**Kick-off: hotel delivery robot**

A firm that leases service robots to hotels wants a robot that carries meals and parcels from the lobby shop to guest rooms. Hotels lack night staff for these errands. We plan for 1,500 a year. It is a mid-priced product: cost matters, but a robot that stands still earns no rent.

**Room.** It shares lifts with guests. It may measure 450 x 450 mm on plan and 1,250 mm high, must turn on the spot within a 500 mm circle, and may weigh 50 kg empty.

**Goods.** It carries 10 kg, including a bag 180 x 180 mm and 240 mm high, locked away until the right guest answers. A spilt 0.33 litre drink must not reach the electrics.

**Travel.** It does at least 0.9 m/s on hard floor and carpet, crosses 8 mm lift sills, and climbs the 1:12 ramps of the accessibility codes.

**Safety**
- It holds on a ramp without power.
- From full speed on a level floor it stops short of a staircase.
- One press by anyone stops it, without software.
- Empty, it stays up under a sideways push of 40 N at 0.9 m.
- Whatever closes the goods space presses a finger with 60 N at most.
- Staff can roll a stopped or switched-off robot aside.

**Energy.** The supply is 25.6 V nominal, with an average draw of 62 W and 8 hours on a charge. The lessor's dock is fixed: two sprung contacts on its centre line, 130 and 160 mm above the floor, giving 29.2 V at up to 5 A. The robot may park 30 mm off line.

**Surroundings.** Indoors, 0 to 40 °C.

**Service.** The lessor's technicians change the battery on site with hand tools.

Guests should take to it at first sight, and see from a distance what it is doing.

We assemble, machine and wire in house. Our regular suppliers cover castings, forgings, sheet metal, extrusions, plastics, rubber, printing, springs, gears, coatings and circuit boards.

---

**What the errand asks of the machine**

I budget 42 kg empty, so 52 kg or 510 N laden. On a 1:12 ramp, 510 x sin 4.76° = 42 N pulls it downhill. Eight hours at 62 W take 496 Wh; a 25.6 V, 20 Ah lithium iron phosphate pack holds 512 Wh.

**Turning about its own middle**

Two driven wheels stand 310 mm apart on the middle line, with two casters in front and two behind. If the driven wheels stood on the rear casters' line, 135 mm back, the nose would swing at 203 + 135 = 338 mm, a 676 mm circle. About the middle, the corners sweep 440 mm.

The plan is a rounded square, 405 mm across the bumper. A circle of that width won't do: the casters stand at 84 and 135 mm from the middle lines and swing 47 mm, so they reach 206 mm out, past the bumper's inner face at 200.

**Keeping the driven wheels on the floor**

With rigid axles, front casters on an 8 mm sill would lift the driven wheels about 4 mm clear. So each wheel slides on two ground 10 mm posts, with 10 mm of travel each way. Nothing ties the two sides together, so a bump under one wheel doesn't unload the other.

Four springs preloaded to 41 N, plus the wheels' own weight, put 239 N on the driven wheels. At a friction of 0.7 they grip with 167 N. The front casters carry (510 - 239) / 2 = 136 N. A 63 mm wheel needs 0.89 of its load to mount 8 mm, so 121 N.

The hub motors give 3.5 N m each, or 2 x 3.5 / 0.07 = 100 N, and 8 N m or 229 N at their peak. The ramp takes the rated torque and the sill the peak. At 150 rpm a 140 mm tyre runs at 1.1 m/s. Direct drive leaves no gears to wear.

The wheel overhangs its posts by 45 mm. With the whole laden weight on one wheel, each ball bushing takes 510 x 45 / (2 x 29) = 396 N, against a usual static rating of 550 N.

**Stopping at stairs and on ramps**

A spring-applied 2.5 N m brake in each hub falls when its supply goes. The pair holds 2 x 2.5 / 0.07 = 71 N, against 42 N on the ramp.

Three laser drop sensors look 20° down through the slot above the base. The front pair meets the floor 660 mm ahead of the casters. Laden, on the brakes alone, a stop takes 0.11 + 1.1² / (2 x 71 / 52) = 0.55 m, with 0.1 s of delay.

Two stop buttons work in series. With only the one on the back, somebody in front would have to reach round, so the second stands on top of the head, about 250 mm in from the bumper's front. The first contact of either cuts the supply of the drive relays' coils and of both brakes, which then fall. While it is held, a release button feeds the brakes from the battery through its own converter, so staff can roll the robot. With the pack out or cut off by its protection, the brakes would stay shut, so eight lithium AA cells on the bay's roof then take over.

**A frame with a slot for the lidar**

The lidar needs a clear level view, so the body stands over a 20 mm slot on four turned spacers. Two cable ducts stand behind. The spacers leave about 225° of view.

Below the slot, a 6.35 mm steel base plate and a 3 mm deck are joined by guide posts and pillars. Above it, four 20 x 20 mm aluminium extrusions carry the bay's floor, its roof and the head plate. A welded frame would need straightening after welding; here, laser-cut plates locate the posts and uprights and need no tools of their own. The plates of the bay and head are aluminium, to keep weight low down.

**The goods bay**

A moulded liner rests on the bay's floor plate. A loose tray in it is 37 mm deep; at 12 mm it would hold a spilt drink only on the level, and not beside the biggest bag. The liner's floor is a pan with a rubber seal at the sill, so what overflows runs outside. The tray's flat floor is 210 x 206 mm, and the doorway is 280 mm high and about 230 mm clear past the open arm. The tray's rim stands 29 mm above the sill and the lock's bolt hangs 8.5 mm into the doorway, which leaves 242 mm for the 240 mm bag.

**A door that lets go**

A shutter sliding round the body fails here: the skin's curvature changes from front to corner, so a stiff panel can't follow it. The door swings 85° on a hidden upright hinge. Its arm is an extruded gooseneck whose arc follows the door's heel past the jamb and keeps fingers out over the arm's 238 mm height.

A 17 rpm worm gear motor drives it through 18 and 64 teeth, which gives 3 s a stroke. Motor and gears could press with 5 N m, so a disc-spring clutch is set to slip at 1.3 to 1.6 N m at the door, still to be tested. A finger at the heel, 31 mm from the hinge, then meets 1.6 / 0.031 = 52 N, and one at the free edge 6 N. A solenoid bolt, thrown without power, locks the door.

**Skin and face**

At 1,500 a year, moulded 3 mm ABS pays for its tools by taking in bosses, ribs and seam hooks. Formed sheet would need these bonded on. The tools ask for draft everywhere, and slides only for holes across the pull.

Lit eyes in a dark dome, a bow tie and blue light strips make it friendly and show its state. The dome passes infrared, so the depth camera looks through it. Guests answer on a 7 inch touchscreen.

**Power and leads**

Two nickel-plated brass bars, 80 mm long, meet the dock's contacts. They lie 194 mm behind the middle, just behind the bumper when it is pressed.

The motor leads leave through the hollow axles, with slack for the wheels' travel. Most looms from the base to the head rise through the two ducts and clips beside the bay. The pack plugs into a floating socket as it is pushed in.

Bought in, among others: hub motors, wheel driver, casters, bushings, battery, lidar, camera, computer, screen, lock and gear motor.

**Building it and getting back in**

1. Bridges with casters, battery tray, wheel units and bumper go onto the base plate.
2. Deck, spacers, body floor and uprights are built aside and screwed on, then the skirts.
3. Bay floor, hinge, bay roof with the door drive, and the head follow.
4. Front shell, door, liner and rear shell close it.
5. The battery goes in from below, behind a hatch with four screws.

The rear shell comes off with six screws and bares the plugs at the computer's back and the release button's cells. The bumper parts in two for a change of wheels, but its screws lie under the skirts, and theirs behind the shells, so all of these, and the door, come off first.

**Check against the brief**

- Size: met, 405 x 405 x 1,122 mm, turning in 440 mm.
- Mass: met by estimate at 42 kg; to be weighed. The larger pack asked for under Energy adds about 4.8 x 177 / 512 = 1.7 kg, which turns no verdict here.
- Payload and bag: met. 100 N spread over the bay floor's 280 mm span stresses the 3 mm plate to about 8 MPa.
- Lock: the bolt is rated to hold 1,000 N, but it and its keeper are screwed to ABS; to be tested.
- Spill: met on paper, on the level and on a ramp taken straight. With the drink at the tray's rim on a 1:12 ramp, it stands 25 mm deep in the middle, 1.20 litres in all. The biggest bag takes up 180 x 180 x 26.2 mm = 0.85 of them, which leaves 0.35 for the 0.33 spilt. A stop on the brakes, at 71 / 52 = 1.4 m/s², tilts the drink by 1:7, so a hard stop, or a turn on the ramp, can still send some over the sill and down towards the lidar's slot. The front shell needs a drip edge above the slot to lead it clear; to be tested.
- Speed: met, 1.1 m/s. Sill and ramp: met on paper; carpet to be tested.
- Holding on the ramp: met, 71 N against 42.
- Stairs: met on paper on the level, 0.55 m against 0.66; the delay and the brakes' torque are to be tested. Down a ramp the brakes have only 29 N to spare, so the controller holds the speed there to 0.7 m/s, which gives 0.07 + 0.7² / (2 x 29 / 52) = 0.51 m.
- Stop without software: met, with one button on the back and one on the head, in reach from the front and the sides.
- Side push: about 54 N, from 412 x (0.155 - 0.268 x sin 8°) = 48 N m. From behind, over the front casters' wheels, it is only 45 N, from 412 x (0.120 - 0.268 x sin 4.8°) = 40 N m. The centre of mass, 268 mm up, is an estimate; to be tested.
- Finger: met on paper, 52 N at the door's heel; to be tested with the clutch.
- Rolling aside: met, also with the pack out or cut off by its protection. The release button's cells hold about 30 Wh; the brakes take 8 W and the converter loses 1.4 W, so they last 30 / 9.4 = 3.2 hours. The controller reads their voltage and calls for new ones.
- Energy: missed. The pack would last 8.3 hours, but the computer shuts down with a tenth of the charge left, so that everyday rolling doesn't use up the release button's cells. That leaves 0.9 x 512 / 62 = 7.4 hours. Ageing takes a fifth over the pack's life, and the tenth should stay in hand for heavy days, so the pack must grow to 8 x 62 / (0.9 x 0.8) = 689 Wh. The casters and wheel units leave no room for a third more of the same cells, so denser ones or a new layout must be found. Dock: met, 35 mm of flat bar each side.
- 0 to 40 °C: to be tested.
- Battery change: met with hand tools, but the robot must be lifted or laid down. Nobody should lift 42 kg, so we supply the technicians with a tilting cradle.
- Guests' liking, and reading its state from a distance: to be tested.
- Cost: not costed; to be priced at 1,500 a year before release.

Trade-offs I accept:
- A push of about 16 N at 0.9 m already heels the empty robot on its springs; it comes back by itself.
- Turns on a ramp must be slow. The controller has to see to that, and its limit is still to be worked out.

Two I don't accept:
- The bumper's 6.5 mm of stroke protects only at a crawl. So the lidar must bring the robot down to that before it touches anyone; this may take a safety-rated scanner.
- Above and below the door's arm, the gap at the hinge opens wide enough for a finger; there the clutch is the only guard. The arm stops 21 mm short of the doorway's top and sill. Cut longer, it would meet the doorway's rounded corners and the seal's dam at the hinge, so these have to be redrawn with it, until no finger fits.

The model that follows doesn't have the larger pack, the longer arm, the drip edge or a safety-rated scanner yet. Next:
1. Settle the scanner; it may need a taller slot.
2. Draw and try the arm, with the doorway's corners and the dam, the drip edge and the larger pack. Release waits for 1 and 2, and for the tests, the pricing and the limit for turns on a ramp named above.
3. Build the cradle before the first battery change.

design.py (build123d, millimetres) builds the pieces and their assembly, and ends with product, the parts list, where each made piece names the folder of its shop programs. Its other words: bodies: what moves as one, the first standing still; joins: how the copies of a body hold; joints: a tree, each at 0 in the pose drawn; after: joints that move first; stops: copies that meet at the end of a range; couples: gears, screws, belts and cables; rolls: how it runs on the floor; springs: their two ends; cables: drawn only; order: each copy with the way it comes from, and how far; show: about six seconds of the product at work; along: threaded on before the wire is fixed; carries: the load of its use; yearly: how many are made in a year; spec: the ratings, loads, sizes and flows of such a product; drives: what moves each axis; tools: tool points with their payload. Part 1 of 4:

FILE: design.py
"""Hotel delivery robot: a two-wheeled base, a goods bay behind a powered door, and a domed head. The front is -Y."""

import math
from bisect import bisect
from functools import cache
from itertools import accumulate

from build123d import *


LOW, HIGH = (Align.CENTER, Align.CENTER, Align.MIN), (Align.CENTER, Align.CENTER, Align.MAX)
SIDES, EDGE = (-1, 1), 0.5  # EDGE: the chamfer on turned ends and on the base plate
CLEAR = {2.5: 2.9, 3: 3.4, 4: 4.5, 5: 5.5, 6: 6.6}  # clearance holes, ISO 273 medium
CLINCH = {4: (5.4, 7.9), 5: (6.4, 8.7)}  # self-clinching nuts: hole and body


def corners(x, y):
    return [(sx * x, sy * y) for sy in SIDES for sx in SIDES]


def pair(x, y):
    return [(-x, y), (x, y)]


def polar(radius, angle, centre=(0, 0)):
    return (centre[0] + radius * math.cos(math.radians(angle)), centre[1] + radius * math.sin(math.radians(angle)))


def slope(angle):
    return math.tan(math.radians(angle))


# ---- Skin. Rows are height, half width, half depth and fullness (2 is a circle).
WALL, SEAM, DRAFT = 3, 1, 1
SHUT_OFF, SEAM_DRAFT = 4, 0.6  # the lean of edges at which cavity and core shut on each other, and of the seams in the base
SEAM_RIB_T, SEAM_RIB_TIP = 1.8, 0.5
BUMPER_Z, BUMPER_HALF, BUMPER_TAPER, BUMPER_OPEN, BASE_FULL = 25, 202, 0.7, 188, 2.6
SKIRT_ROWS = ((103, 193, 193, BASE_FULL), (212, 191, 191, BASE_FULL))
SLOT_TOP = 232
BAND_ROWS = ((220, 190, 190, 2.7), (290, 190, 190, 2.7))
BODY_ROWS = ((292, 189, 189, 2.7), (400, 188, 188, 2.69), (510, 187, 187, 2.68), (620, 186, 186, 2.66), (730, 185, 184, 2.6), (830, 183, 181, 2.34), (925, 182, 177, 2.06))
LEAN, LAP, CREST = 1.5, 2, 6  # draft at the side seam, half the lap, and how far past the seam a half is widest
HEAD_Z, HEAD_R, DOME_R, DOME_WALL, DOME_LAP = 918, 182, 160, 2.5, 12
LEDGE_Z, RIM_Y, RIM_TILT, RIM_CORNER, RIM_EDGE = 927, -60, 18, 25, 8
HOOD_EDGE = ((-220, 911), (-84, 911), (-48, 872), (220, 872))  # the hood's lower edge from the side
EAR_D, EAR_H, EAR_SPIGOT, EAR_WALL, EAR_ROOT = 76, 11, 44, 2.2, 1.2
EYE_D, EYE_BORE, EYE_UP, EYE_OUT, EYE_PEG, EYE_PEG_HOLE, EYE_PEG_R, EYE_STAND = 38, 22, 45, 29, 5.5, 6, 15, 11
POD_W, POD_H, POD_Z, POD_Y = 190, 136, 822, -196
WINDOW_W, WINDOW_H, WINDOW_Z = 162, 100, 828
TIE_W, TIE_H, TIE_WAIST, TIE_Z = 137, 43, 22, 688
DOOR_W, DOOR_H, DOOR_Z, DOOR_CORNER, DOOR_GAP, DOOR_SUNK = 262, 280, 523, 20, 1.5, 1
LIGHT_X, LIGHT_Z, LIGHT_H = 103, 258, 17
MOUTH_X, MOUTH_Y, MOUTH = 185.6, -25, (4, 15, 0.2)
SONAR_Z, SONAR_D = 146, 24

# ---- Chassis
WHEEL_D, WHEEL_W, TRACK, TRAVEL = 140, 45, 310, 10
AXLE_Z, AXLE_D, AXLE_FLAT, AXLE_BORE = WHEEL_D / 2, 15, 6, 8
BASE_Z, BASE_T, BASE_SIZE, BASE_CORNER, BASE_SINK = 26, 6.35, 384, 160, 0.3  # its edge ends the bumper's stroke after 6.5
BASE_TOP = BASE_Z + BASE_T
CASTER_AT, CASTER_H, CASTER_D, CASTER_TRAIL, CASTER_HOLES, CASTER_PLATE = corners(84, 135), 78, 63, 15, 18, 2.5
CROWN_Z, CROWN_T = CASTER_D + 5, 3  # the top of the caster's fork
BRIDGE_T, BRIDGE_Y, BRIDGE_RISER, BRIDGE_END, BRIDGE_CHAMFER = 4.76, (101, 168), 32, 148, 34
BRIDGE_TOP = CASTER_H + BRIDGE_T
BRIDGE_SCREWS = [(x, y) for y in (112, 154) for x in (-12, 12)]
PILLAR_AT, PILLAR_D = corners(132, 110), 15.875
MOUNT_AT, MOUNT_D, MOUNT_H = corners(120, 140), 15, 15
BUMPER_LUG = BRIDGE_TOP + MOUNT_H
LINK, LINK_T, LINK_X, LINK_Z, LINK_HOLES = (9, 54, 2), 2.28, 191.6, BUMPER_LUG - 12, [(0, y) for y in (-22, -8, 8, 22)]
LINK_NOTCH = (4, 8, 1.2)
POST_X, POST_Y, POST_D, POST_L, POST_THREAD = 110, 40, 10, 145, 18
POST_AT = corners(POST_X, POST_Y)
BLOCK_L, BLOCK_W, BLOCK_H, BLOCK_FLOOR, BLOCK_CORNER = 104, 24, 10, 6, 6
BUFFER_D, BUFFER_BORE, BUFFER_T = 20, 9.7, 3
BUSH_D, BUSH_L, BUSH_FLOOR, POST_HOLE, SEAT_T = 19, 29, 3, 12, 2  # seats for two LM10UU ball bushings on each post
CARRIER_W, CARRIER_L, CARRIER_H, CARRIER_NOTCH, CARRIER_CORNER = 32, 128, BUSH_FLOOR + 2 * BUSH_L, 52, 8
CARRIER_Z = BASE_TOP + BLOCK_H + BUFFER_T + TRAVEL
# The clamp lies under the axle's flat and draws the axle up against the carrier's deep side, so that the bushings stay in line when it is tightened
CLAMP_T, CLAMP_GAP, CLAMP_SCREWS = 9.53, 0.5, corners(7, 13)
CLAMP_TOP = AXLE_Z - AXLE_FLAT
NOTCH_DEPTH = CLAMP_TOP + CLAMP_GAP - CARRIER_Z
DECK_Z, DECK_T, DECK_SIZE, DECK_CORNER = BASE_TOP + 2 * BLOCK_FLOOR + POST_L, 3.04, 362, 140
DECK_TOP = DECK_Z + DECK_T
SLEEVE_D, SLEEVE_FLANGE, SLEEVE_LIP = 13.6, 20, 2
SPRING_Z = CARRIER_Z + CARRIER_H + SEAT_T
SPRING_L = DECK_Z - BLOCK_H - SLEEVE_LIP - SPRING_Z
SPRING_D, SPRING_WIRE, SPRING_COILS, SPRING_PRELOAD = 18, 1.8, 8.5, 14
BATTERY, PAD, PAD_T, PAD_GAP = (120, 146, 152), (108, 16, 3), 10, 6.8  # the foam pads are squeezed by 32 %
BATTERY_WELL = (BATTERY[0] + 4, BATTERY[1] + 4, 6)
SOCKET, SOCKET_X, SOCKET_NOSE, SOCKET_LEAD, SOCKET_HOLES = (60, 18, 10), 24, (36, 12, 12), 2.5, pair(24, 0)  # off the middle, so that the pack goes in one way only
HATCH, HATCH_T, HATCH_SCREW_AT = (166, 166, 10), 3.04, corners(72, 46)
TRAY_T, TRAY_W, TRAY_Y, TRAY_TOP = 1.9, 156, 86, 182
STRAP_Y, STRAP_W, STRAP_SPLAY, STRAP_SCREW_X = 58, 18, 12, 87
STRAP_Z = BASE_TOP + TRAY_T
STRAP_H = BASE_Z + BATTERY[2] + PAD_GAP - STRAP_Z
DRIVER, DRIVER_Z, DRIVER_HOLES, DRIVER_SOCKETS = (150, 90, 30), 133, corners(69, 36), (-20, 0, 20)
POWER_BOARD, POWER_Z, POWER_HOLES = (150, 92), 132, corners(70, 41)
BOARD_T, BOARD_CORNER, STANDOFF_L, STANDOFF_D = 1.6, 3, 10, 4.2
BUMP_SWITCHES, SWITCH_H, SWITCH_HOLES = (((-12, -177.3), 0), ((166, -92), 75)), 10, ((-11.1, -5.15), (11.1, 5.15))  # place and turn of the front and right one; turned round, they are the rear and left one
LIDAR_Y, LIDAR_HOLES, LIDAR_SCAN, LIDAR_LEAD_AT = -130, corners(31, 31), 222, (0, -62)
SKIRT_WELLS = pair(150, -92) + pair(98, -146)
CHARGE_Z, CHARGE_BAR, CHARGE_CHAMFER, CHARGE_Y, CHARGE_SCREW_X = (130, 160), (80, 10, 20), 1.5, 174, 28  # the bars stay behind the pressed bumper
CONTACT_BLOCK, CONTACT_CORNER, CONTACT_SCREW_X = (100, 14, 72), 3, 40
TERMINAL_D, TERMINAL_HOLE, WASHER_T = 6, 6.1, 0.8
DUCT_AT, DUCT_D, DUCT_HOLE, DUCT_BORE = pair(100, 104), 35, 32, 28.4

# ---- Upper frame
PLATE_T, PLATE_R, FLANGE_H, FLANGE_HOLE = 3.04, 3.5, 30, 20
FLOOR_Z, FLOOR_SIZE, FLOOR_CORNER = 236, 360, 140
FLOOR_TOP, ACCESS_D = FLOOR_Z + PLATE_T, 12
# The drop sensors stand on tabs, and their narrow beams run 20 degrees down through the middle of the lidar's slot. They meet the floor 660 ahead of the casters;
# laden, a stop from full speed takes 550 on the brakes alone, with 0.1 s of delay
CLIFF_AT, CLIFF_TILT, CLIFF_TAB, CLIFF_NOTCH, CLIFF_RISE, CLIFF_HOLE, CLIFF_SCREW_X = (*pair(100, -60), (0, 74)), 70, (20, 45), (28, 140), 24, 10, 13
BAY_Z, ROOF_Z, HEAD_PLATE_TOP, HEAD_PLATE_R = 372, 726, 909, 172
UPRIGHT, UPRIGHT_X, UPRIGHT_Y, UPRIGHT_L, SPACER_D = 20, 150, 58, 630, 15.875
UPRIGHT_AT, UPRIGHT_WEB, UPRIGHT_SINK = corners(UPRIGHT_X, UPRIGHT_Y), 4.2, 9
SPIGOT_D, SPIGOT_L, SPIGOT_HOLE, BOLT_WASHER_T = 8.3, 2.5, 8.5, 1.6
DOWEL_AT, DOWEL_D, DOWEL_L, DOWEL_HOLE = corners(UPRIGHT_X - 9, UPRIGHT_Y), 5, 12, 4.98  # each stands in a slot of its upright
SIDE_X, SIDE_HALF = UPRIGHT_X - UPRIGHT / 2, 70
FRONT_Y, REAR_Y, END_HALF = -155, 150, 80
FRONT_SCREW_X, REAR_SCREW_X, BACK_SCREW_X = 48, 70, 12
SHELL_SCREW_Z = (FLOOR_Z + FLANGE_HOLE, BAY_Z - FLANGE_HOLE, ROOF_Z + FLANGE_HOLE)
FRAME_SCREW_Z = (*SHELL_SCREW_Z[1:], FLOOR_TOP + UPRIGHT_L - UPRIGHT / 2)
LINER_HALF, LINER_H, LINER_BACK, LINER_CORNER, LINER_DRAFT = 139.5, 334, 140, 18, 0.75
LINER_BOSS_Z, LINER_BOSS_D, LINER_SPRUE, BACK_W, BACK_T = (430, 640), 10, 5, 44, 1.9
DRIP_TRAY, DRIP_Y, DRIP_T = (240, 236, 37), 16, 2.3  # the tray lies behind the door arm's sweep, and holds a spilt drink beside the biggest bag on a ramp
INSERT_D, INSERT_L = 5, 8
# Each shell has ribs in its flanks, which bear on an upright and hook into its slot. Between them, fingers of the rear shell reach behind the front shell's lip
RIB_Z, FINGER_Z, FINGER_L = range(300, 841, 90), range(345, 796, 90), LAP - SEAM / 2
RIB_T, RIB_DRAFT, RIB_TAPER, RIB_PLAY, RIB_END, RIB_H, PEG_W, PEG_L = 1.3, 0.52, 1.1, 0.3, 4, 6, 5.4, 4.5
SEAL_W, SEAL_LIP, SEAL_PRESS, SEAL_DAM = 5, 1.2, 0.9, 8  # the sill seal is level with the sill, and higher round the hinge, so that a spill stays in the bay or runs outside
LOOM_X, LOOM_PITCH, LOOM_CLIP = SIDE_X + 8, 12, (86, 12, 14)

# ---- Door drive
HINGE, DOOR_SWING, HEEL_R = (-132, -123), 85, 29
SHAFT_D, JOURNAL_D, JOURNAL_PLAY = 9.525, 9, 0.02  # the journals slide into the bearings, with retaining compound
PIN_D, PIN_L, PIN_ANGLE = 3, 18, 160
BEARING_D, BEARING_SEAT, BEARING_W, BEARING_FLANGE, BEARING_LIP, BEARING_RING = 17, 16.99, 5, 19, 1.1, 11.5
ARM_Z, ARM_END, ARM_T, ARM_HUB, ARM_BORE = (412, 634), 8, 3, 9, 9.9
ARM_LIP, ARM_KNEE, ARM_BEND = -62, 20, 5  # the knee stays clear of the jamb's corners while the flag presses its buffer
ARM_FOOT_Y, ARM_SCREW_X, ARM_HOLE = -151, (-90, -60), 5
LINER_NOTCH = (HINGE[0] + 11, HINGE[1] + 13)
MODULE, PINION_TEETH, SECTOR_TEETH, BACKLASH, MESH_ANGLE = 1, 18, 64, 0.1, 45
SECTOR_Z, SECTOR_T, SECTOR_SPAN = 713.9, 6.35, (-1, 16)
PINION_AT, PINION_FACE = polar(MODULE * (PINION_TEETH + SECTOR_TEETH) / 2, MESH_ANGLE, HINGE), 7.5
MOTOR_SHAFT, MOTOR_FLAT, MOTOR_HOLES = 6, 2.5, [(x, y) for x in (-9, 9) for y in (-14, 26)]
# Two disc springs press the greased pinion onto the clutch hub's collar with 254 N. It slips at 0.37 to 0.45 N m, or 1.3 to 1.6 N m at the door:
# a finger at the door's heel, 31 from the hinge, meets 52 N at most, and 6 N on the free edge lets it out. The bolt holds the door shut
CLUTCH_Z, CLUTCH_L, CLUTCH_D, CLUTCH_PLAY, CLUTCH_PITCH, CLUTCH_THREAD, CLUTCH_HOLE = 707.4, 20, 10, 0.04, 0.75, 6.5, 21
COLLAR_D, COLLAR_T, DISC_D, DISC_T, DISC_FITTED = 15, 6, 20, 0.5, 0.66
PINION_Z = CLUTCH_Z + COLLAR_T
FLAG_Z, FLAG_T, FLAG_R, FLAG_W, FLAG_ANGLE, FLAG_BORE = BAY_Z - 19.5, 6.35, 69, 13.6, 68, JOURNAL_D + 0.03
SHAFT_Z, SHAFT_PLAY = (FLAG_Z - 2, ROOF_Z + BEARING_W), 1
SENSOR_ANGLES, SENSOR_SCREW_R, SENSOR_T = (FLAG_ANGLE + 10, FLAG_ANGLE - DOOR_SWING), (43, 53), 7.6  # the flag's edge leaves the first after 1.5 degrees
TAB_X, TAB_Z, TAB_W, TAB_H, TAB_INSET, DOOR_BUFFER_X = 125.5, (440, 606), 13, 40, 5.5, 124
TAB_SEAT_D, TAB_SEAT_DEPTH = 8.6, 0.35
LOCK_AT, LOCK, LOCK_FLANGE, LOCK_HOLES, LOCK_LEAD_X = (84, -155, 664.5), (24, 18, 35), (42, 2), [(x, z) for z in (6, 29) for x in (-16, 16)], 90
BOLT_W, BOLT_STROKE, BOLT_PLAY = 8, 10, 0.5
KEEPER, KEEPER_T, KEEPER_Z, KEEPER_HOLES = (48, 14, 3), 3.04, 653.5, pair(17, 0)
LOCK_BOSS_Y, KEEPER_Y = LOCK_AT[1] - LOCK_FLANGE[1] / 2, LOCK_AT[1] + BOLT_W / 2 + BOLT_PLAY
LOCK_SCREWS, KEEPER_SCREWS = [(LOCK_AT[0] + x, LOCK_AT[2] + z) for x, z in LOCK_HOLES], [(LOCK_AT[0] + x, KEEPER_Z) for x, _ in KEEPER_HOLES]

# ---- Head and fittings
LEDGE_BOSS_AT = [polar(167.5, a) for a in (-140, -90, -40)]
HOOD_BOSS_AT, HOOD_SPACER = [polar(165, a) for a in (40, 90, 140)], 50
COMPUTER, COMPUTER_Y, COMPUTER_HOLES = (130, 110, 48), 60, corners(72, 40)  # it hangs under the head plate, with the body's plugs behind the rear shell
CAMERA_Y, CAMERA_TILT, CAMERA_RISE, CAMERA_SCREW_X = -70, 20, 101, 22.5  # over the hood's ledge it sees the floor from 980 ahead
# The camera ranges by time of flight through one lens, so the dome only turns each ray, by 1 degree at most, which is calibrated out. A baffle keeps the emitter's glare off that lens
CAMERA_CASE, CAMERA_EYE_X, BAFFLE_T, BAFFLE_PRESS, BAFFLE_SPREAD = (90, 25, 25), 30, 6, 1.5, 25
ANTENNA_AT, ANTENNA_SCREW_Y = pair(108, 66), 19
HEAD_LOOM_AT, HEAD_LOOM_D = (0, -20), 44
CONTROL_BOARD, CONTROL_Y, CONTROL_HOLES = (80, 130), 20, corners(35, 60)
SCREEN, SCREEN_CASE, GASKET_T, GASKET_GAP = (170, 108, 6), (140, 90, 22), 3, 2.1
GASKET, GASKET_OPENING = (SCREEN[0] + 2, SCREEN[1] + 2, 3), (WINDOW_W + 1, WINDOW_H + 1, 2)
SCREEN_Y = POD_Y + WALL + GASKET_GAP
SCREEN_BACK = SCREEN_Y + SCREEN[2] + SCREEN_CASE[2]
SCREEN_BOSS_AT, SCREEN_BOSS_Y, SCREEN_HOLES, BRACKET_T = corners(106, 25), -136, corners(50, 25), 1.52
PANEL_W, PANEL_H, PANEL_Z, PANEL_Y, BUTTON_X = 106, 46, 833, 173, 39  # the stop button's whole head stands outside the skin
STOP_HOLE, BUTTON_HOLE = 22.3, 16.2
TOP_STOP, TOP_STOP_D = (0, 45, 1101), 46  # the second stop button's seat on the hood, in reach from the front and the sides
RELEASE_CELLS, RELEASE_CELLS_AT = (62, 58, 30), (87, 17)  # on the bay's roof, in reach behind the rear shell
FAN, FAN_T, FAN_Z, FAN_HOLES, FAN_Y = 50, 15, 779, corners(20, 20), 172
SPEAKER_X = HEAD_R + 4
EYE_BOARD_D, EYE_SOCKET, EYE_LED_ANGLES = 40, (0, 0), (40, 90, 140, 220, 270, 320)
POWER_SOCKETS = {"battery": (-62, 20), "wheels": (-62, -20), "charge": (-44, 39), "power button": (24, 38), "stop": (46, 38), "computer": (66, 20), "control": (66, -14),
                 "brakes": (48, 27), "release": (12, 0), "signals": (14, -40)}
CONTROL_SOCKETS = {"supply": (-34, 40), "door motor": (-34, 16), "door shut": (-34, -4), "door open": (-34, -20), "left light": (-34, -45), "left eye": (-34, -34), "computer": (0, -58), "stop": (-12, 58),
                   "bus": (34, 44), "bumper": (34, 28), "release": (34, 14), "fan": (34, 0), "cells": (34, -8.5), "right eye": (34, -34), "right light": (34, -45), "signals": (10, 58), "lock": (34, -17), "drop sensors": (-16, -58)}


# ======== Sculpted bodies


def outline(z, a, b, n, centre=0.0, lean=0.0, way=-1):
    """Half of a rounded-square section, on the side of Y given by way."""
    turns = [k * math.pi / 400 for k in range(401)]
    rise = [abs(math.sin(t)) ** (2 / n) if 0 < k < 400 else 0 for k, t in enumerate(turns)]
    fine = [Vector((a - lean * b * r) * math.copysign(abs(math.cos(t)) ** (2 / n), math.cos(t)), centre + way * b * r, z) for t, r in zip(turns, rise)]
    run = [0, *accumulate((q - p).length for p, q in zip(fine, fine[1:]))]
    spots = [(bisect(run, s := run[-1] * k / 16) - 1, s) for k in range(1, 16)]
    points = [fine[0], *(fine[i] + (fine[i + 1] - fine[i]) * ((s - run[i]) / (run[i + 1] - run[i])) for i, s in spots), fine[-1]]
    ends = [Vector(-lean, way * end, 0).normalized() * (run[-1] / 16) for end in (1, -1)]
    return Edge.make_spline(points, ends, parameters=list(range(17)), scale=False)


def half_section(row, inset):
    z, a, b, n = row
    edge = outline(z, a - inset, b + CREST - inset, n, CREST, slope(LEAN))
    return Wire([edge, Edge.make_line(edge @ 1, edge @ 0)])


def full_section(row, inset=0.0):
    z, a, b, n = row
    return Wire([outline(z, a - inset, b - inset, n, way=way) for way in SIDES])


def cone(at, along, d, length, draft=DRAFT):
    """A round pin or boss of diameter d at its start, which widens by the draft as it runs along."""
    return Solid.make_cone(d / 2, d / 2 + length * slope(draft), length, Plane(at, z_dir=along))


def plug(at, along, w, h, r, length, draft=DRAFT, x_dir=(1, 0, 0)):
    """A rounded rectangle, w by h at its start, which widens by the draft as it runs along."""
    start, grow = Plane(at, x_dir=x_dir, z_dir=along), length * slope(draft)
    with BuildPart() as part:
        for plane, more in ((start, 0), (start.offset(length), grow)):
            with BuildSketch(plane):
                RectangleRounded(w + 2 * more, h + 2 * more, r + more)
        loft(ruled=True)
    return part.part


@cache
def band(inset):
    return Solid.make_loft([half_section(row, inset) for row in BAND_ROWS], ruled=True)


@cache
def trunk(inset):
    return Solid.make_loft([half_section(row, inset) for row in BODY_ROWS])


@cache
def column(inset):
    """The front half of the body: the light band, its step and the trunk."""
    with BuildPart() as part:
        add([band(inset), Solid.make_loft([half_section(row, inset) for row in (BAND_ROWS[-1], BODY_ROWS[0])], ruled=True), trunk(inset)])
    return part.part


@cache
def above_hood_edge(lower):
    """All that lies over the hood's lower edge, when that is lowered by so much."""
    with BuildPart() as part:
        with BuildSketch(Plane.YZ):
            Polygon(*[(y, z - lower) for y, z in HOOD_EDGE], (HOOD_EDGE[-1][0], 1200), (HOOD_EDGE[0][0], 1200), align=None)
            fillet(vertices().filter_by_position(Axis.X, -100, 0), 20)
        extrude(amount=260, both=True)
    return part.part


@cache
def front_body(inset):
    """The front shell's form, with the screen pod."""
    with BuildPart() as pod:
        add(plug((0, POD_Y + inset, POD_Z), (0, 1, 0), POD_W - 2 * inset, POD_H - 2 * inset, 9 - inset, 70, 2))
        fillet(pod.edges().group_by(Axis.Y)[0], 5 - inset)
    with BuildPart() as part:
        add([column(inset), pod.part])
        fillet(new_edges(column(inset), pod.part, combined=part.part), WALL / 2 + inset)
    return part.part


@cache
def rear_body(inset):
    """The rear shell's form, facing -Y, with its screw wells and the recess for the buttons."""
    with BuildPart() as part:
        add(column(inset))
        add(plug((0, -PANEL_Y + inset, PANEL_Z), (0, -1, 0), PANEL_W + 2 * inset, PANEL_H + 2 * inset, 12 + inset, 30, 3), mode=Mode.SUBTRACT)
        add([cone((x, -REAR_Y - WALL + inset, z), (0, -1, 0), 10 + 1.4 * inset, 45) for z in SHELL_SCREW_Z for x in (-REAR_SCREW_X, REAR_SCREW_X)], mode=Mode.SUBTRACT)
    return part.part


@cache
def door_outline(gap):
    """The doorway less a gap. On the hinge side it is turned about the hinge, so that the door swings clear."""
    reach, corner = HEEL_R + gap, DOOR_CORNER - gap
    with BuildPart() as heel:
        with BuildSketch(Plane.XZ.shift_origin((0, 0, DOOR_Z))):
            with Locations((55, 0)):
                Rectangle(110, DOOR_H + 20)
            with Locations((reach + 60, 0)):
                RectangleRounded(120, DOOR_H - 2 * gap + 3, corner, mode=Mode.SUBTRACT)
        revolve(axis=Axis.Z)
    with BuildPart() as part:
        add(plug((-20, -132, DOOR_Z), (0, -1, 0), DOOR_W + 40 - 2 * gap - 1, DOOR_H - 2 * gap - 1, corner, 80, 0.6))
        add(heel.part.moved(Location(HINGE)), mode=Mode.SUBTRACT)
    return part.part.solids().sort_by(SortBy.VOLUME)[-1]


@cache
def light_slot(gap):
    """The right light strip's slot, which runs out at the side seam."""
    return plug((LIGHT_X + 58, 10, LIGHT_Z), (0, -1, 0), 112 - 2 * gap, LIGHT_H - 3.5 - 2 * gap, 2, 200, 0.55)


def slot_mouths():
    """A shallow relief inside the wall where each light slot runs out, which leans the slot's inner edges for the mould"""
    return [plug((x, y, LIGHT_Z), (0, 1, 0), *MOUTH, 2 * LAP - y, SHUT_OFF) for x, y in pair(MOUTH_X - MOUTH[0] / 2, MOUTH_Y)]


def jamb_tabs():
    """The outlines of two tabs behind the door's free edge, on whose buffers it shuts"""
    return [plug((TAB_X, -130, z), (0, -1, 0), TAB_W, TAB_H, 2, 35, 3) for z in TAB_Z]


def on_tab(z):
    """The floor of a buffer's seat; its normal points into the tab."""
    at, normal = min(trunk(TAB_INSET).find_intersection_points(Axis((DOOR_BUFFER_X, 0, z), (0, -1, 0))), key=lambda hit: hit[0].Y)
    return Plane(at, z_dir=normal if normal.Y > 0 else -normal).offset(TAB_SEAT_DEPTH)


def buffer_seats():
    """A flat in each curved tab, on which its buffer sticks; the rim flares to leave the mould"""
    return [cone(seat.origin, -seat.z_dir, TAB_SEAT_D, 2 * TAB_SEAT_DEPTH, 50) for seat in map(on_tab, TAB_Z)]


def flank(z, y):
    """How far from the middle the inside of a shell lies."""
    return max(point.X for point, _ in trunk(WALL).find_intersection_points(Axis((0, y, z), (1, 0, 0))))


def rib(z, plan):
    """A level rib in the right flank and its twin in the left, as yet running out through the skin. It thins toward the seam and away from the wall."""
    end, wall = max(y for _, y in plan), flank(z, 0)
    half = lambda x, y: RIB_T / 2 + (end - y) * slope(RIB_DRAFT) - (wall - x) * slope(RIB_TAPER)
    right = Solid.make_loft([Wire.make_polygon([(x, y, z + side * half(x, y)) for x, y in plan]) for side in SIDES], ruled=True)
    return [right, right.mirror(Plane.YZ)]


def flank_ribs():
    face, beside, peg = -UPRIGHT_Y - UPRIGHT / 2, UPRIGHT_X + UPRIGHT / 2 + RIB_PLAY, PEG_W / 2
    hook = [(UPRIGHT_X - peg - 1, -160), (UPRIGHT_X - peg, face + 2), (UPRIGHT_X - peg + 1.5, face + PEG_L), (UPRIGHT_X + peg - 1.6, face + PEG_L), (UPRIGHT_X + peg - 0.1, face + 2), (UPRIGHT_X + peg, face - 1),
            (beside, face - 1), (beside + 0.2, face + UPRIGHT - 2)]
    return [each for z in RIB_Z for each in rib(z, [*hook, (flank(z, 0) - RIB_H, -RIB_END), (200, -RIB_END), (200, -160)])]


def seam_fingers():
    """On the rear shell"""
    def plan(z):
        wall, lip = flank(z, 0), flank(z, -FINGER_L) - RIB_PLAY
        return [(wall - RIB_H - 1, -100), (wall - RIB_H, FINGER_L), (lip - 1, FINGER_L), (lip, FINGER_L - 1.2), (lip + 0.1, -RIB_END), (200, -RIB_END), (200, -100)]
    return [each for z in FINGER_Z for each in rib(z, plan(z))]


def make_front_shell():
    with BuildPart() as tabs:
        add(jamb_tabs())
        add(trunk(WALL / 2), mode=Mode.INTERSECT)
        add(trunk(TAB_INSET + WALL), mode=Mode.SUBTRACT)
    with BuildPart() as fittings:
        add([cone((x, FRONT_Y, z), (0, -1, 0), 8.6, 40, 0.6) for z in SHELL_SCREW_Z for x in (-FRONT_SCREW_X, FRONT_SCREW_X)])
        add([cone((x, SCREEN_BOSS_Y, WINDOW_Z + z), (0, -1, 0), 6.2, 30, 0.6) for x, z in SCREEN_BOSS_AT])
        add([cone((x, LOCK_BOSS_Y, z), (0, -1, 0), 6.2, 26, 0.6) for x, z in LOCK_SCREWS])
        add(flank_ribs())
        add(column(WALL / 2), mode=Mode.INTERSECT)
    with BuildPart() as cored:
        add([cone((x, FRONT_Y - INSERT_L - 1, z), (0, -1, 0), 4.6, 30, -0.6) for z in SHELL_SCREW_Z for x in (-FRONT_SCREW_X, FRONT_SCREW_X)])
        add([cone((x, SCREEN_BOSS_Y, WINDOW_Z + z), (0, -1, 0), 2.45, 30, -0.6) for x, z in SCREEN_BOSS_AT])
        add([cone((x, LOCK_BOSS_Y, z), (0, -1, 0), 2.45, 26, -0.6) for x, z in LOCK_SCREWS])
        add(column(WALL + 0.3), mode=Mode.INTERSECT)
    with BuildPart() as lip:
        add(column(WALL / 2 + 0.2))
        split(bisect_by=Plane.XZ.offset(-LAP), keep=Keep.TOP)
        split(bisect_by=Plane.XZ.offset(LAP + 5), keep=Keep.BOTTOM)
    with BuildPart() as shell:
        add(front_body(0))
        split(bisect_by=Plane.XZ.offset(LAP + SEAM / 2), keep=Keep.TOP)
        add(lip.part)
        add(front_body(WALL), mode=Mode.SUBTRACT)
        split(bisect_by=Plane.XY.offset(SLOT_TOP), keep=Keep.TOP)
        add(above_hood_edge(SEAM), mode=Mode.SUBTRACT)
        add([fittings.part, tabs.part])
        add(cored.part, mode=Mode.SUBTRACT)
        with Locations(*[Plane((x, FRONT_Y, z), z_dir=(0, 1, 0)) for z in SHELL_SCREW_Z for x in (-FRONT_SCREW_X, FRONT_SCREW_X)]):
            Hole(INSERT_D / 2, INSERT_L + 1)
        add(door_outline(0) - trunk(TAB_INSET), mode=Mode.SUBTRACT)
        add(plug((0, POD_Y + WALL + 1, WINDOW_Z), (0, -1, 0), WINDOW_W - 1, WINDOW_H - 1, 1.5, WALL + 2, 25), mode=Mode.SUBTRACT)
        add([light_slot(0), light_slot(0).mirror(Plane.YZ)], mode=Mode.SUBTRACT)
        add(slot_mouths() + buffer_seats(), mode=Mode.SUBTRACT)
    return shell.part


def make_rear_shell():
    """Built facing -Y, and turned round in the product"""
    with BuildPart() as rebate:
        add(column(WALL / 2 - 0.1))
        split(bisect_by=Plane.XZ.offset(LAP + SEAM + 0.2), keep=Keep.BOTTOM)
    with BuildPart() as bosses:
        add([cone((x, -FAN_Y, FAN_Z + z), (0, -1, 0), 7, 16) for x, z in FAN_HOLES])
        add(flank_ribs() + seam_fingers())
        add(column(WALL / 2), mode=Mode.INTERSECT)
    with BuildPart() as shell:
        add(rear_body(0))
        split(bisect_by=Plane.XZ.offset(-LAP + SEAM / 2), keep=Keep.TOP)
        add(rear_body(WALL), mode=Mode.SUBTRACT)
        add(rebate.part, mode=Mode.SUBTRACT)
        split(bisect_by=Plane.XY.offset(SLOT_TOP), keep=Keep.TOP)
        split(bisect_by=Plane.XY.offset(HOOD_EDGE[-1][1] - SEAM), keep=Keep.BOTTOM)
        add(bosses.part)
        with Locations(*[Plane((x, -FAN_Y, FAN_Z + z), z_dir=(0, 1, 0)) for x, z in FAN_HOLES]):
            Hole(1.2, 7.5)
        with BuildSketch(Plane.XZ.offset(REAR_Y - 2)):
            with Locations(*[(x, z) for z in SHELL_SCREW_Z for x in (-REAR_SCREW_X, REAR_SCREW_X)]):
                Circle(CLEAR[4] / 2)
            with Locations((0, PANEL_Z)):
                Circle(STOP_HOLE / 2)
            with Locations(*pair(BUTTON_X, PANEL_Z)):
                Circle(BUTTON_HOLE / 2)
        extrude(amount=PANEL_Y - REAR_Y + 5, mode=Mode.SUBTRACT)
        add([plug((0, -FAN_Y, FAN_Z + 7 * k), (0, -1, 0), 28 if abs(k) > 1 else 48, 3, 1.4, 20) for k in range(-3, 4)], mode=Mode.SUBTRACT)  # fan vent
    return shell.part


DOOR_BOSSES = [(x, ARM_FOOT_Y, z) for z in ARM_Z for x in ARM_SCREW_X] + [(x, KEEPER_Y, z) for x, z in KEEPER_SCREWS]


def make_door():
    with BuildPart() as fittings:
        add([cone(at, (0, -1, 0), 8.6, 36, 0.6) for at in DOOR_BOSSES])
        add([plug((5, -163, z), (0, -1, 0), 200, 1.4, 0.5, 30, 0.6) for z in (*ARM_Z, DOOR_Z)])
        add([plug((x, -163, DOOR_Z), (0, -1, 0), 1.4, DOOR_H - 30, 0.5, 30, 0.6) for x in (ARM_SCREW_X[1], 0, -ARM_SCREW_X[1])])
        add(trunk(DOOR_SUNK + WALL / 2), mode=Mode.INTERSECT)
    with BuildPart() as cored:
        add([cone((x, y - INSERT_L - 1, z), (0, -1, 0), 4.6, 30, -0.6) for x, y, z in DOOR_BOSSES])
        add(trunk(DOOR_SUNK + WALL + 0.3), mode=Mode.INTERSECT)
    with BuildPart() as door:
        add(trunk(DOOR_SUNK))
        add(door_outline(DOOR_GAP), mode=Mode.INTERSECT)
        add(trunk(DOOR_SUNK + WALL), mode=Mode.SUBTRACT)
        add(fittings.part)
        add(cored.part, mode=Mode.SUBTRACT)
        with Locations(*[Plane(at, z_dir=(0, 1, 0)) for at in DOOR_BOSSES]):
            Hole(INSERT_D / 2, INSERT_L + 1)
    return door.part


def make_bow_tie():
    w, h, waist = TIE_W / 2, TIE_H / 2, TIE_WAIST / 2
    with BuildPart() as tie:
        with BuildSketch(Plane.XZ.offset(160).shift_origin((0, -160, TIE_Z))):
            Polygon((-w + 6, -h - 4), (-16, -waist), (16, -waist), (w - 6, -h - 4), (w + 1, 0), (w - 6, h + 4), (16, waist), (-16, waist), (-w + 6, h + 4), (-w - 1, 0), align=None)
            fillet(vertices().filter_by(lambda v: abs(v.Y) > h), 9)
            fillet(vertices().filter_by(lambda v: abs(v.Y) < waist + 1), 25)
        extrude(amount=40)
        add(trunk(-2.6), mode=Mode.INTERSECT)
        add(trunk(-0.1), mode=Mode.SUBTRACT)
    return tie.part


def lens_sides():
    """The slot's top and bottom, closing in outward so that the lens leaves its mould."""
    _, a, b, n = BAND_ROWS[0]
    rim = lambda inset, side, less: Edge.make_spline([
        Vector(p.X, p.Y, LIGHT_Z + side * ((LIGHT_H - 3.9) / 2 + (10 - p.Y) * slope(0.55) - less)) for p in (outline(0, a - inset, b + CREST - inset, n, CREST, slope(LEAN)) @ (k / 40) for k in range(16))])
    loops = [[rim(inset, side, less) for side in SIDES] for inset, less in ((WALL + 2, -0.15), (-1, 0.55))]
    return Solid.make_loft([Wire([low, Edge.make_line(low @ 1, high @ 1), high, Edge.make_line(high @ 0, low @ 0)]) for low, high in loops], ruled=True)


def make_light_lens():
    """The right one; turned over, it is the left one."""
    with BuildPart() as flange:
        with Locations((LIGHT_X + 6, -LAP - 3, LIGHT_Z)):
            Box(100, 190, LIGHT_H + 6, align=(Align.MIN, Align.MAX, Align.CENTER))
        add(band(WALL + 0.1), mode=Mode.INTERSECT)
        add(band(WALL + 1.8), mode=Mode.SUBTRACT)
        with Locations((150, -90, LIGHT_Z)):
            Box(120, 220, 9, mode=Mode.SUBTRACT)
    with BuildPart() as lens:
        add(light_slot(0.2))
        split(bisect_by=Plane.XZ.offset(LAP + SEAM / 2), keep=Keep.TOP)
        add(band(-0.2), mode=Mode.INTERSECT)
        add(band(WALL + 0.4), mode=Mode.SUBTRACT)
        add(lens_sides(), mode=Mode.INTERSECT)
        add(flange.part)
    return lens.part


def rim_plane(back=0.0):
    """The hood's face round the dome, moved back by so much; its normal points forward."""
    return Plane((0, RIM_Y, LEDGE_Z), x_dir=(1, 0, 0), z_dir=(0, -math.cos(math.radians(RIM_TILT)), math.sin(math.radians(RIM_TILT)))).offset(-back)


@cache
def ball(radius, bottom):
    """A half ball on the head's centre, carried down to the height bottom with draft."""
    x, z = polar(radius, DRAFT, (0, HEAD_Z))
    with BuildPart() as part:
        with BuildSketch(Plane.YZ):
            with BuildLine():
                Polyline((x, z), (x + (z - bottom) * slope(DRAFT), bottom), (0, bottom), (0, HEAD_Z + radius))
                ThreePointArc((0, HEAD_Z + radius), polar(radius, 45, (0, HEAD_Z)), (x, z))
            make_face()
        revolve(axis=Axis.Z)
    return part.part


@cache
def hood_body(inset):
    with BuildPart() as seat:  # of the upper stop button
        add(cone((*TOP_STOP[:2], TOP_STOP[2] - inset), (0, 0, -1), TOP_STOP_D - 2 * inset, 40))
        fillet(seat.edges().group_by(Axis.Z)[-1], 4 - inset)
    corner = (RIM_Y + inset * (1 / math.cos(math.radians(RIM_TILT)) - slope(RIM_TILT)), LEDGE_Z - inset)
    with BuildPart() as part:
        add(ball(HEAD_R - inset, 860 - inset))
        with BuildSketch(Plane.YZ):
            Polygon((-220, corner[1]), corner, polar(220, 90 - RIM_TILT, corner), (-220, 1140), align=None)
            fillet(vertices().sort_by_distance((*corner, 0))[0], RIM_CORNER + inset)
        extrude(amount=200, both=True, mode=Mode.SUBTRACT)
        face = part.faces().filter_by(Plane.XY).sort_by(Axis.Z)[-1]
        fillet(face.edges().sort_by(Axis.Y)[0], RIM_EDGE - inset)
        add(seat.part)
    return part.part


def ear_hole(side, length=20):
    return cone((side * (HEAD_R - 8), 0, HEAD_Z), (side, 0, 0), EAR_SPIGOT + 0.2, length)


def make_hood():
    boss_z = HEAD_PLATE_TOP + HOOD_SPACER
    with BuildPart() as bosses:
        add([cone((x, y, HEAD_PLATE_TOP + DOME_WALL), (0, 0, 1), 6.4, 20) for x, y in LEDGE_BOSS_AT])
        add([cone((x, y, boss_z), (0, 0, 1), 8.6, 60, 0.6) for x, y in HOOD_BOSS_AT])
        add(hood_body(WALL / 2), mode=Mode.INTERSECT)
    with BuildPart() as cored:
        add([cone((x, y, boss_z + INSERT_L + 1), (0, 0, 1), 4.8, 50, -0.6) for x, y in HOOD_BOSS_AT])
        add(ball(HEAD_R - WALL - 0.3, 860), mode=Mode.INTERSECT)
    with BuildPart() as hood:
        add(hood_body(0))
        add(hood_body(WALL), mode=Mode.SUBTRACT)
        add(above_hood_edge(0), mode=Mode.INTERSECT)
        add(ball(DOME_R + 0.5, 900), mode=Mode.SUBTRACT)
        add(bosses.part)
        add([cored.part, ear_hole(-1), ear_hole(1)], mode=Mode.SUBTRACT)
        with Locations(*[(x, y, boss_z) for x, y in HOOD_BOSS_AT]):
            Hole(INSERT_D / 2, INSERT_L + 1)
        add([cone((x, y, HEAD_PLATE_TOP + DOME_WALL), (0, 0, 1), 2.45, 12, -0.6) for x, y in LEDGE_BOSS_AT], mode=Mode.SUBTRACT)
        with Locations(TOP_STOP):
            Hole(STOP_HOLE / 2, 5)
    return hood.part


def eye_plane(side):
    """On the dome's skin at an eye; its normal points out."""
    x, y = polar(math.cos(math.radians(EYE_UP)), -90 + side * EYE_OUT)
    way = Vector(x, y, math.sin(math.radians(EYE_UP)))
    return Plane(Vector(0, 0, HEAD_Z) + way * DOME_R, x_dir=(-y, x, 0), z_dir=way)


def dome_moulding():
    with BuildPart() as dome:
        add(ball(DOME_R, HEAD_PLATE_TOP + 1))
        with Locations((0, 0, HEAD_PLATE_TOP)):
            Cylinder(HEAD_PLATE_R + 1, DOME_WALL, align=LOW)
        add(ball(DOME_R - DOME_WALL, 900), mode=Mode.SUBTRACT)
        for level, radius in ((0, 1.5 * DOME_WALL), (DOME_WALL, DOME_WALL / 2)):  # the flange's root, under the hood's ledge
            rings = dome.edges().filter_by(GeomType.CIRCLE).filter_by(lambda e: abs(e.center().Z - HEAD_PLATE_TOP - level) < 0.1)
            fillet(rings.sort_by(SortBy.RADIUS)[0], radius)
        split(bisect_by=rim_plane(DOME_LAP), keep=Keep.TOP)
        with Locations(*[(x, y, HEAD_PLATE_TOP) for x, y in LEDGE_BOSS_AT]):
            Hole(CLEAR[3] / 2, 5)
    return dome.part


EYE_HOLES = pair(EYE_PEG_R, 0) + [polar(EYE_PEG_R, a) for a in EYE_LED_ANGLES]  # under each ring: two for its pegs, and one over each LED


def make_dome_window():
    with BuildPart() as dome:
        add(dome_moulding())
        with Locations(eye_plane(-1), eye_plane(1)):
            with Locations(*EYE_HOLES):
                Hole(EYE_PEG_HOLE / 2, 6)
    return dome.part


def make_eye_ring():
    """A light guide that lies on the dome; its pegs carry the eye board."""
    with BuildPart() as ring:
        with Locations((0, 0, -2)):
            Cone(EYE_D / 2, EYE_D / 2 - 0.2, 3.4, align=LOW)
            Cone(EYE_BORE / 2, EYE_BORE / 2 + 0.2, 3.4, align=LOW, mode=Mode.SUBTRACT)
        fillet(ring.edges().group_by(Axis.Z)[-1], 1)
        with Locations((0, 0, -DOME_R)):
            Sphere(DOME_R + 0.05, mode=Mode.SUBTRACT)
        add([cone((x, y, -EYE_STAND), (0, 0, 1), EYE_PEG - 0.2, EYE_STAND + 0.5, 0.6) for x, y in pair(EYE_PEG_R, 0)])
        add([cone((x, y, -EYE_STAND), (0, 0, 1), 1.85, 10, -0.6) for x, y in pair(EYE_PEG_R, 0)], mode=Mode.SUBTRACT)
    return ring.part


@cache
def ear_body(inset):
    """Built on the right side of the head."""
    r, top = EAR_D / 2 - inset, HEAD_R + EAR_H - inset
    with BuildPart() as part:
        with BuildSketch(Plane.XY.offset(HEAD_Z)):
            with BuildLine():
                Polyline((top - 4, r - 1), (HEAD_R - 10 - inset, r), (HEAD_R - 10 - inset, 0), (top, 0))
                TangentArc((top, 0), (top - 4, r - 1), tangent=(0, 1))
            make_face()
            fillet(vertices().sort_by_distance((top - 4, r - 1, 0))[0], 5 - inset)
        revolve(axis=Axis((0, 0, HEAD_Z), (1, 0, 0)))
    return part.part


def make_ear():
    with BuildPart() as spigot:
        add(cone((HEAD_R - 5, 0, HEAD_Z), (1, 0, 0), EAR_SPIGOT - 0.1, 20, 0.6))
        add(ear_body(1), mode=Mode.INTERSECT)
        add(cone((SPEAKER_X, 0, HEAD_Z), (-1, 0, 0), 40.3, 10, 0.6), mode=Mode.SUBTRACT)  # seat of a 40 mm speaker
        add(cone((HEAD_R, 0, HEAD_Z), (1, 0, 0), 38.4, 20, -0.6), mode=Mode.SUBTRACT)
    with BuildPart() as ear:
        add(ear_body(0))
        add(ear_body(EAR_WALL), mode=Mode.SUBTRACT)
        add(ball(HEAD_R + 0.05, 860), mode=Mode.SUBTRACT)
        add(spigot.part)
        roots = ear.edges().filter_by(lambda e: (box := e.bounding_box()).min.X > SPEAKER_X + 1 and box.max.Y < EAR_SPIGOT / 2 + 1)
        fillet(roots, EAR_ROOT)  # both sides of the spigot's root
        with BuildSketch(Plane((SPEAKER_X + 1, 0, HEAD_Z), z_dir=(1, 0, 0))):  # sound holes
            Circle(1.5)
            for ring in (1, 2):
                with PolarLocations(7 * ring, 6 * ring):
                    Circle(1.5)
        extrude(amount=EAR_H, mode=Mode.SUBTRACT)
    return ear.part


def rounded_rows(z, half, radius, inset):
    """Rows that round a top edge of the base, which ends at the height z."""
    return [(z - radius + (radius - inset) * math.sin(t), *[half - radius + (radius - inset) * math.cos(t)] * 2, BASE_FULL) for t in (math.radians(a) for a in (2, 20, 40, 60, 75, 89))]


def base_body(foot, top, half, radius, inset):
    """A drafted wall from the row foot up to a flat top with a rounded edge."""
    edge = [full_section(row) for row in rounded_rows(top, half, radius, inset)]
    with BuildPart() as part:
        add([Solid.make_loft([full_section((foot[0] - inset, *foot[1:]), inset), edge[0]], ruled=True), Solid.make_loft(edge)])
    return part.part


@cache
def skirt_body(inset):
    """The whole skirt's form, with the front half's screw wells."""
    with BuildPart() as part:
        add(base_body(SKIRT_ROWS[0], SKIRT_ROWS[1][0], SKIRT_ROWS[1][1], 5, inset))
        add([cone((x, y, DECK_TOP + WALL - inset), (0, 0, 1), 9.5 + 1.4 * inset, 25) for x, y in SKIRT_WELLS], mode=Mode.SUBTRACT)
    return part.part


def seam_plane(z):
    """The edge of a front half of the base, whose foot is at the height z; its normal points forward."""
    return Plane((0, -SEAM / 4, z), x_dir=(1, 0, 0), z_dir=(0, -1, -slope(SEAM_DRAFT)))


def ribbed_room(body, z, half):
    """The room in a half of the base, less a tapered rib inside each seam, whose edge the mould's parting follows"""
    tip = (half - WALL - SEAM_RIB_TIP, 0)
    edge = [polar(along, 90 + SHUT_OFF, tip) for along in (-10, 120)]
    with BuildPart() as room:
        add(body(WALL))
        with BuildSketch(seam_plane(z).offset(SEAM_RIB_T)):
            Polygon(*edge[::-1], *[(half, up) for _, up in edge], align=None)
            mirror(about=Plane.YZ)
        extrude(amount=-half, mode=Mode.SUBTRACT)
    return room.part


def skirt_room():
    return ribbed_room(skirt_body, *SKIRT_ROWS[0][:2])


def skirt_half(lidar):
    with BuildPart() as half:
        add(skirt_body(0))
        add(skirt_room(), mode=Mode.SUBTRACT)
        split(bisect_by=seam_plane(SKIRT_ROWS[0][0]), keep=Keep.TOP)
        with BuildSketch(Plane.XY.offset(SKIRT_ROWS[1][0] - WALL - 1)):  # opening round the spacers, ducts and lidar
            RectangleRounded(2 * UPRIGHT_X + 22, 2 * UPRIGHT_Y + 22, 10)
            if lidar:
                RectangleRounded(82, 82 - 2 * LIDAR_Y, 10)
            else:
                RectangleRounded(2 * DUCT_AT[1][0] + 42, 2 * DUCT_AT[1][1] + 42, 21)
        extrude(amount=WALL + 2, mode=Mode.SUBTRACT)
        with Locations(*[(x, y, DECK_TOP) for x, y in SKIRT_WELLS]):
            Hole(CLEAR[4] / 2, 5)
    return half.part


def sonar_hole(length=20):
    return cone((0, -184, SONAR_Z), (0, -1, 0), SONAR_D - 2.2, length, 0.6)


def charge_slot(z, length=20):
    return plug((0, -184, z), (0, -1, 0), CHARGE_BAR[0] + 2, CHARGE_BAR[1] + 2, CHARGE_BAR[1] / 2 + 0.5, length)


def make_front_skirt():
    with BuildPart() as skirt:
        add(skirt_half(True))
        add(sonar_hole(), mode=Mode.SUBTRACT)
    return skirt.part


def make_rear_skirt():
    """Built facing -Y, and turned round in the product"""
    with BuildPart() as skirt:
        add(skirt_half(False))
        add([charge_slot(z) for z in CHARGE_Z], mode=Mode.SUBTRACT)
    return skirt.part


@cache
def bumper_body(inset):
    return base_body((BUMPER_Z, *[BUMPER_HALF + BUMPER_TAPER] * 2, BASE_FULL), BUMPER_LUG + WALL, BUMPER_HALF - BUMPER_TAPER, 9, inset)


def bumper_room():
    return ribbed_room(bumper_body, BUMPER_Z, BUMPER_HALF + BUMPER_TAPER)

def make_bumper():
    """The front half; turned round, it is the rear one. The halves meet under the skirts' seam, and come off for a change of wheels"""
    bosses = [(x, y, LINK_Z) for x, y in spread(pair(LINK_X, 0), LINK_HOLES) if y < 0]
    with BuildPart() as opening:
        add(Solid.make_loft([full_section((BUMPER_LUG + z, BUMPER_OPEN + z / 20, BUMPER_OPEN + z / 20, BASE_FULL)) for z in (-3, 6)], ruled=True))
        for x, y in MOUNT_AT[:2]:  # lugs for the rubber mounts
            with BuildSketch(Plane.XY.offset(BUMPER_LUG - 4)):
                SlotCenterPoint((x * 1.15, y * 1.15), (x, y), 22)
            extrude(amount=12, mode=Mode.SUBTRACT)
    with BuildPart() as bumper:
        add(bumper_body(0))
        add(bumper_room(), mode=Mode.SUBTRACT)
        add(opening.part, mode=Mode.SUBTRACT)
        split(bisect_by=seam_plane(BUMPER_Z), keep=Keep.TOP)
        add([cone(at, (0, 0, 1), 6.2, BUMPER_LUG - LINK_Z + 1, 0.6) for at in bosses])
        add([cone(at, (0, 0, 1), 2.45, BUMPER_LUG - LINK_Z, -0.6) for at in bosses], mode=Mode.SUBTRACT)
        with Locations(*[(x, y, BUMPER_LUG) for x, y in MOUNT_AT[:2]]):
            Hole(CLEAR[4] / 2, 5)
    return bumper.part


# ======== Sheet metal


def bent(plane, path, t, r, width):
    """A strip of thickness t whose middle follows the path on the plane, with inside bend radius r."""
    path = [Vector(p) for p in path]
    ways = [(b - a).normalized() for a, b in zip(path, path[1:])]
    turns = list(zip([ways[0], *ways], [*ways, ways[-1]]))
    mitres = [Vector(-(a + b).Y, (a + b).X) * (t / 2 / (1 + a.dot(b))) for a, b in turns]
    with BuildPart() as part:
        with BuildSketch(plane):
            Polygon(*[p - m for p, m in zip(path, mitres)], *[p + m for p, m in zip(path, mitres)][::-1], align=None)
            for p, m, (a, b) in list(zip(path, mitres, turns))[1:-1]:
                inward = m * math.copysign(1, a.cross(b).Z)
                fillet(vertices().sort_by_distance(p - inward)[0], r + t)
                fillet(vertices().sort_by_distance(p + inward)[0], r)
        extrude(amount=width / 2, both=True)
    return part.part


def flange(angle, reach, half, height):
    """A flange on a frame plate that lies from z = 0 to PLATE_T: its outer face is reach from the middle; a negative height hangs down."""
    t, tip = PLATE_T, height if height > 0 else PLATE_T + height
    return bent(Plane.XZ.rotated((0, 0, angle)), [(reach - 14, t / 2), (reach - t / 2, t / 2), (reach - t / 2, tip)], t, PLATE_R, 2 * half)


RELIEF = PLATE_T + PLATE_R + 3  # from a flange's outer face to the plate's edge beside it


def holes(spots, d, z=0.0, depth=30):
    """Upright holes, as solids to take away."""
    return [Solid.make_cylinder(d / 2, depth, Plane((x, y, z - 1))) for x, y in spots]


def bores(spots, d, depth):
    """Holes from (point, direction) pairs, as solids to take away."""
    return [Solid.make_cylinder(d / 2, depth, Plane(at, z_dir=along)) for at, along in spots]


def spread(centres, pattern):
    return [(cx + x, cy + y) for cx, cy in centres for x, y in pattern]


def from_top(spots, z):
    return [((x, y, z), (0, 0, -1)) for x, y in spots]


def from_below(spots):
    return [((x, y, 0), (0, 0, 1)) for x, y in spots]


def cliff_plane(x, y):
    """On the tab that is bent up at x, y, under the sensor's middle, in the body floor's frame; the sensor looks against its normal."""
    (run, rise), way = polar(1, CLIFF_TILT), math.copysign(1, y)
    along = Vector(0, way * run, rise)
    return Plane(Vector(x, y, PLATE_T / 2) + along * CLIFF_RISE, x_dir=along, z_dir=(0, -way * rise, run)).offset(PLATE_T / 2)


BRIDGE_SCREW_AT = BRIDGE_SCREWS + [(-x, -y) for x, y in BRIDGE_SCREWS]
STRAP_SCREW_AT = corners(STRAP_SCREW_X, STRAP_Y)
SWITCH_PLACES = [Rot(Z=half) * Pos(*at) * Rot(Z=turn) for half in (0, 180) for at, turn in BUMP_SWITCHES]
SWITCH_SCREW_AT = [tuple((place * Pos(*at)).position)[:2] for place in SWITCH_PLACES for at in SWITCH_HOLES]
CLIFF_PLANES = [cliff_plane(*at) for at in CLIFF_AT]
SOCKET_SCREW_AT = spread([(SOCKET_X, 0)], SOCKET_HOLES)
WELL_AT = SKIRT_WELLS + [(-x, -y) for x, y in SKIRT_WELLS]
LIDAR_SCREW_AT = spread([(0, LIDAR_Y)], LIDAR_HOLES)
CONTACT_SCREW_AT = pair(CONTACT_SCREW_X, CHARGE_Y - CONTACT_BLOCK[1] / 2)
SENSOR_SCREW_AT = [polar(r, a, HINGE) for a in SENSOR_ANGLES for r in SENSOR_SCREW_R]
MOTOR_SCREW_AT = spread([PINION_AT], MOTOR_HOLES)
CONTROL_SCREW_AT = spread([(0, CONTROL_Y)], CONTROL_HOLES)
COMPUTER_SCREW_AT = spread([(0, COMPUTER_Y)], COMPUTER_HOLES)
ANTENNA_SCREW_AT = spread(ANTENNA_AT, [(0, -ANTENNA_SCREW_Y), (0, ANTENNA_SCREW_Y)])
CAMERA_FOOT_AT = pair(CAMERA_SCREW_X, CAMERA_Y + 16)


def side_spots(z):
    return [((side * SIDE_X, y, z), (-side, 0, 0)) for side in SIDES for y in (-UPRIGHT_Y, UPRIGHT_Y)]


def rear_spots(z, *xs):
    return [((side * x, REAR_Y, z), (0, -1, 0)) for x in xs for side in SIDES]


def cross_hole(z, angle=PIN_ANGLE, radius=ARM_HUB):
    return [((*polar(radius, angle), z), (*polar(-1, angle), 0))]


DOWN_HOLE, HEAD_HOLE = PLATE_T - FLANGE_HOLE, FRAME_SCREW_Z[2] - HEAD_PLATE_TOP + PLATE_T
# Tapped holes of each piece, in its own coordinates: (thread, depth, [(mouth, direction), ...])
TAPPED = {
    "Base plate": [(6, BASE_T, from_top(BRIDGE_SCREW_AT, BASE_T)), (5, BASE_T, from_top(STRAP_SCREW_AT + HATCH_SCREW_AT, BASE_T)), (3, BASE_T, from_top(SWITCH_SCREW_AT, BASE_T))],
    "Caster bridge": [(5, BRIDGE_T, from_top(spread(CASTER_AT[2:], corners(CASTER_HOLES, CASTER_HOLES)), BRIDGE_TOP)), (4, BRIDGE_T, from_top(MOUNT_AT[2:], BRIDGE_TOP))],
    "Body floor": [(3, PLATE_T, [(plane.from_local_coords((x, 0, 0)), -plane.z_dir) for plane in CLIFF_PLANES for x in (-CLIFF_SCREW_X, CLIFF_SCREW_X)])],
    "Bay floor": [(2.5, PLATE_T, from_top(SENSOR_SCREW_AT, PLATE_T))],
    "Head plate": [(3, PLATE_T, from_top(ANTENNA_SCREW_AT, PLATE_T))],
    "Clutch hub": [(4, COLLAR_D / 2 - 2, cross_hole(COLLAR_T / 2, 0, COLLAR_D / 2))],
    "Axle clamp": [(6, CLAMP_T, from_top(CLAMP_SCREWS, CLAMP_T))],
    "Pillar": [(6, 15, [((0, 0, 0), (0, 0, 1)), ((0, 0, DECK_Z - BRIDGE_TOP), (0, 0, -1))])],
    "Upright": [(6, 22, [((0, 0, 0), (0, 0, 1))])],
    "Charge bar": [(4, 9, [((x, y, 0), (0, 0, 1)) for x, y in pair(CHARGE_SCREW_X, 0)])],
    "Contact block": [(4, 11, [((x, CONTACT_BLOCK[2], CONTACT_BLOCK[1] / 2), (0, -1, 0)) for x, _ in CONTACT_SCREW_AT])],
}
# Holes for clinch nuts, likewise; the screw enters at the mouth, and the nut sits on the far face
CLINCHED = {
    "Battery tray": [(4, TRAY_T, [((x, -TRAY_Y, DRIVER_Z + z), (0, 1, 0)) for x, z in DRIVER_HOLES])],
    "Deck": [(4, DECK_T, from_top(WELL_AT, DECK_T))],
    "Body floor": [(4, PLATE_T, rear_spots(FLANGE_HOLE, REAR_SCREW_X))],
    "Bay floor": [(5, PLATE_T, side_spots(DOWN_HOLE)), (4, PLATE_T, rear_spots(DOWN_HOLE, REAR_SCREW_X, BACK_SCREW_X))],
    "Bay roof": [(5, PLATE_T, side_spots(FLANGE_HOLE)), (4, PLATE_T, rear_spots(FLANGE_HOLE, REAR_SCREW_X, BACK_SCREW_X))],
    "Head plate": [(5, PLATE_T, side_spots(HEAD_HOLE)), (4, PLATE_T, from_below(COMPUTER_SCREW_AT) + from_top(CAMERA_FOOT_AT, PLATE_T))],
}
PITCH = {2.5: 0.45, 3: 0.5, 4: 0.7, 5: 0.8, 6: 1}


def tapped(piece, blind=False):
    """A piece's threads, as solids to take away; under a blind one the tap drill goes on by four pitches."""
    cuts = [cut for d, depth, spots in TAPPED[piece] for cut in bores(spots, d, depth)]
    return cuts + [cut for d, depth, spots in TAPPED[piece] if blind for cut in bores(spots, d - PITCH[d], depth + 4 * PITCH[d])]


def clinched(piece):
    return [cut for d, depth, spots in CLINCHED[piece] for cut in bores(spots, CLINCH[d][0], depth)]


@cache
def battery_well():
    """The opening through which the battery goes in from below."""
    with BuildPart() as well:
        with BuildSketch():
            RectangleRounded(*BATTERY_WELL)
        extrude(amount=STRAP_Z)
    return well.part
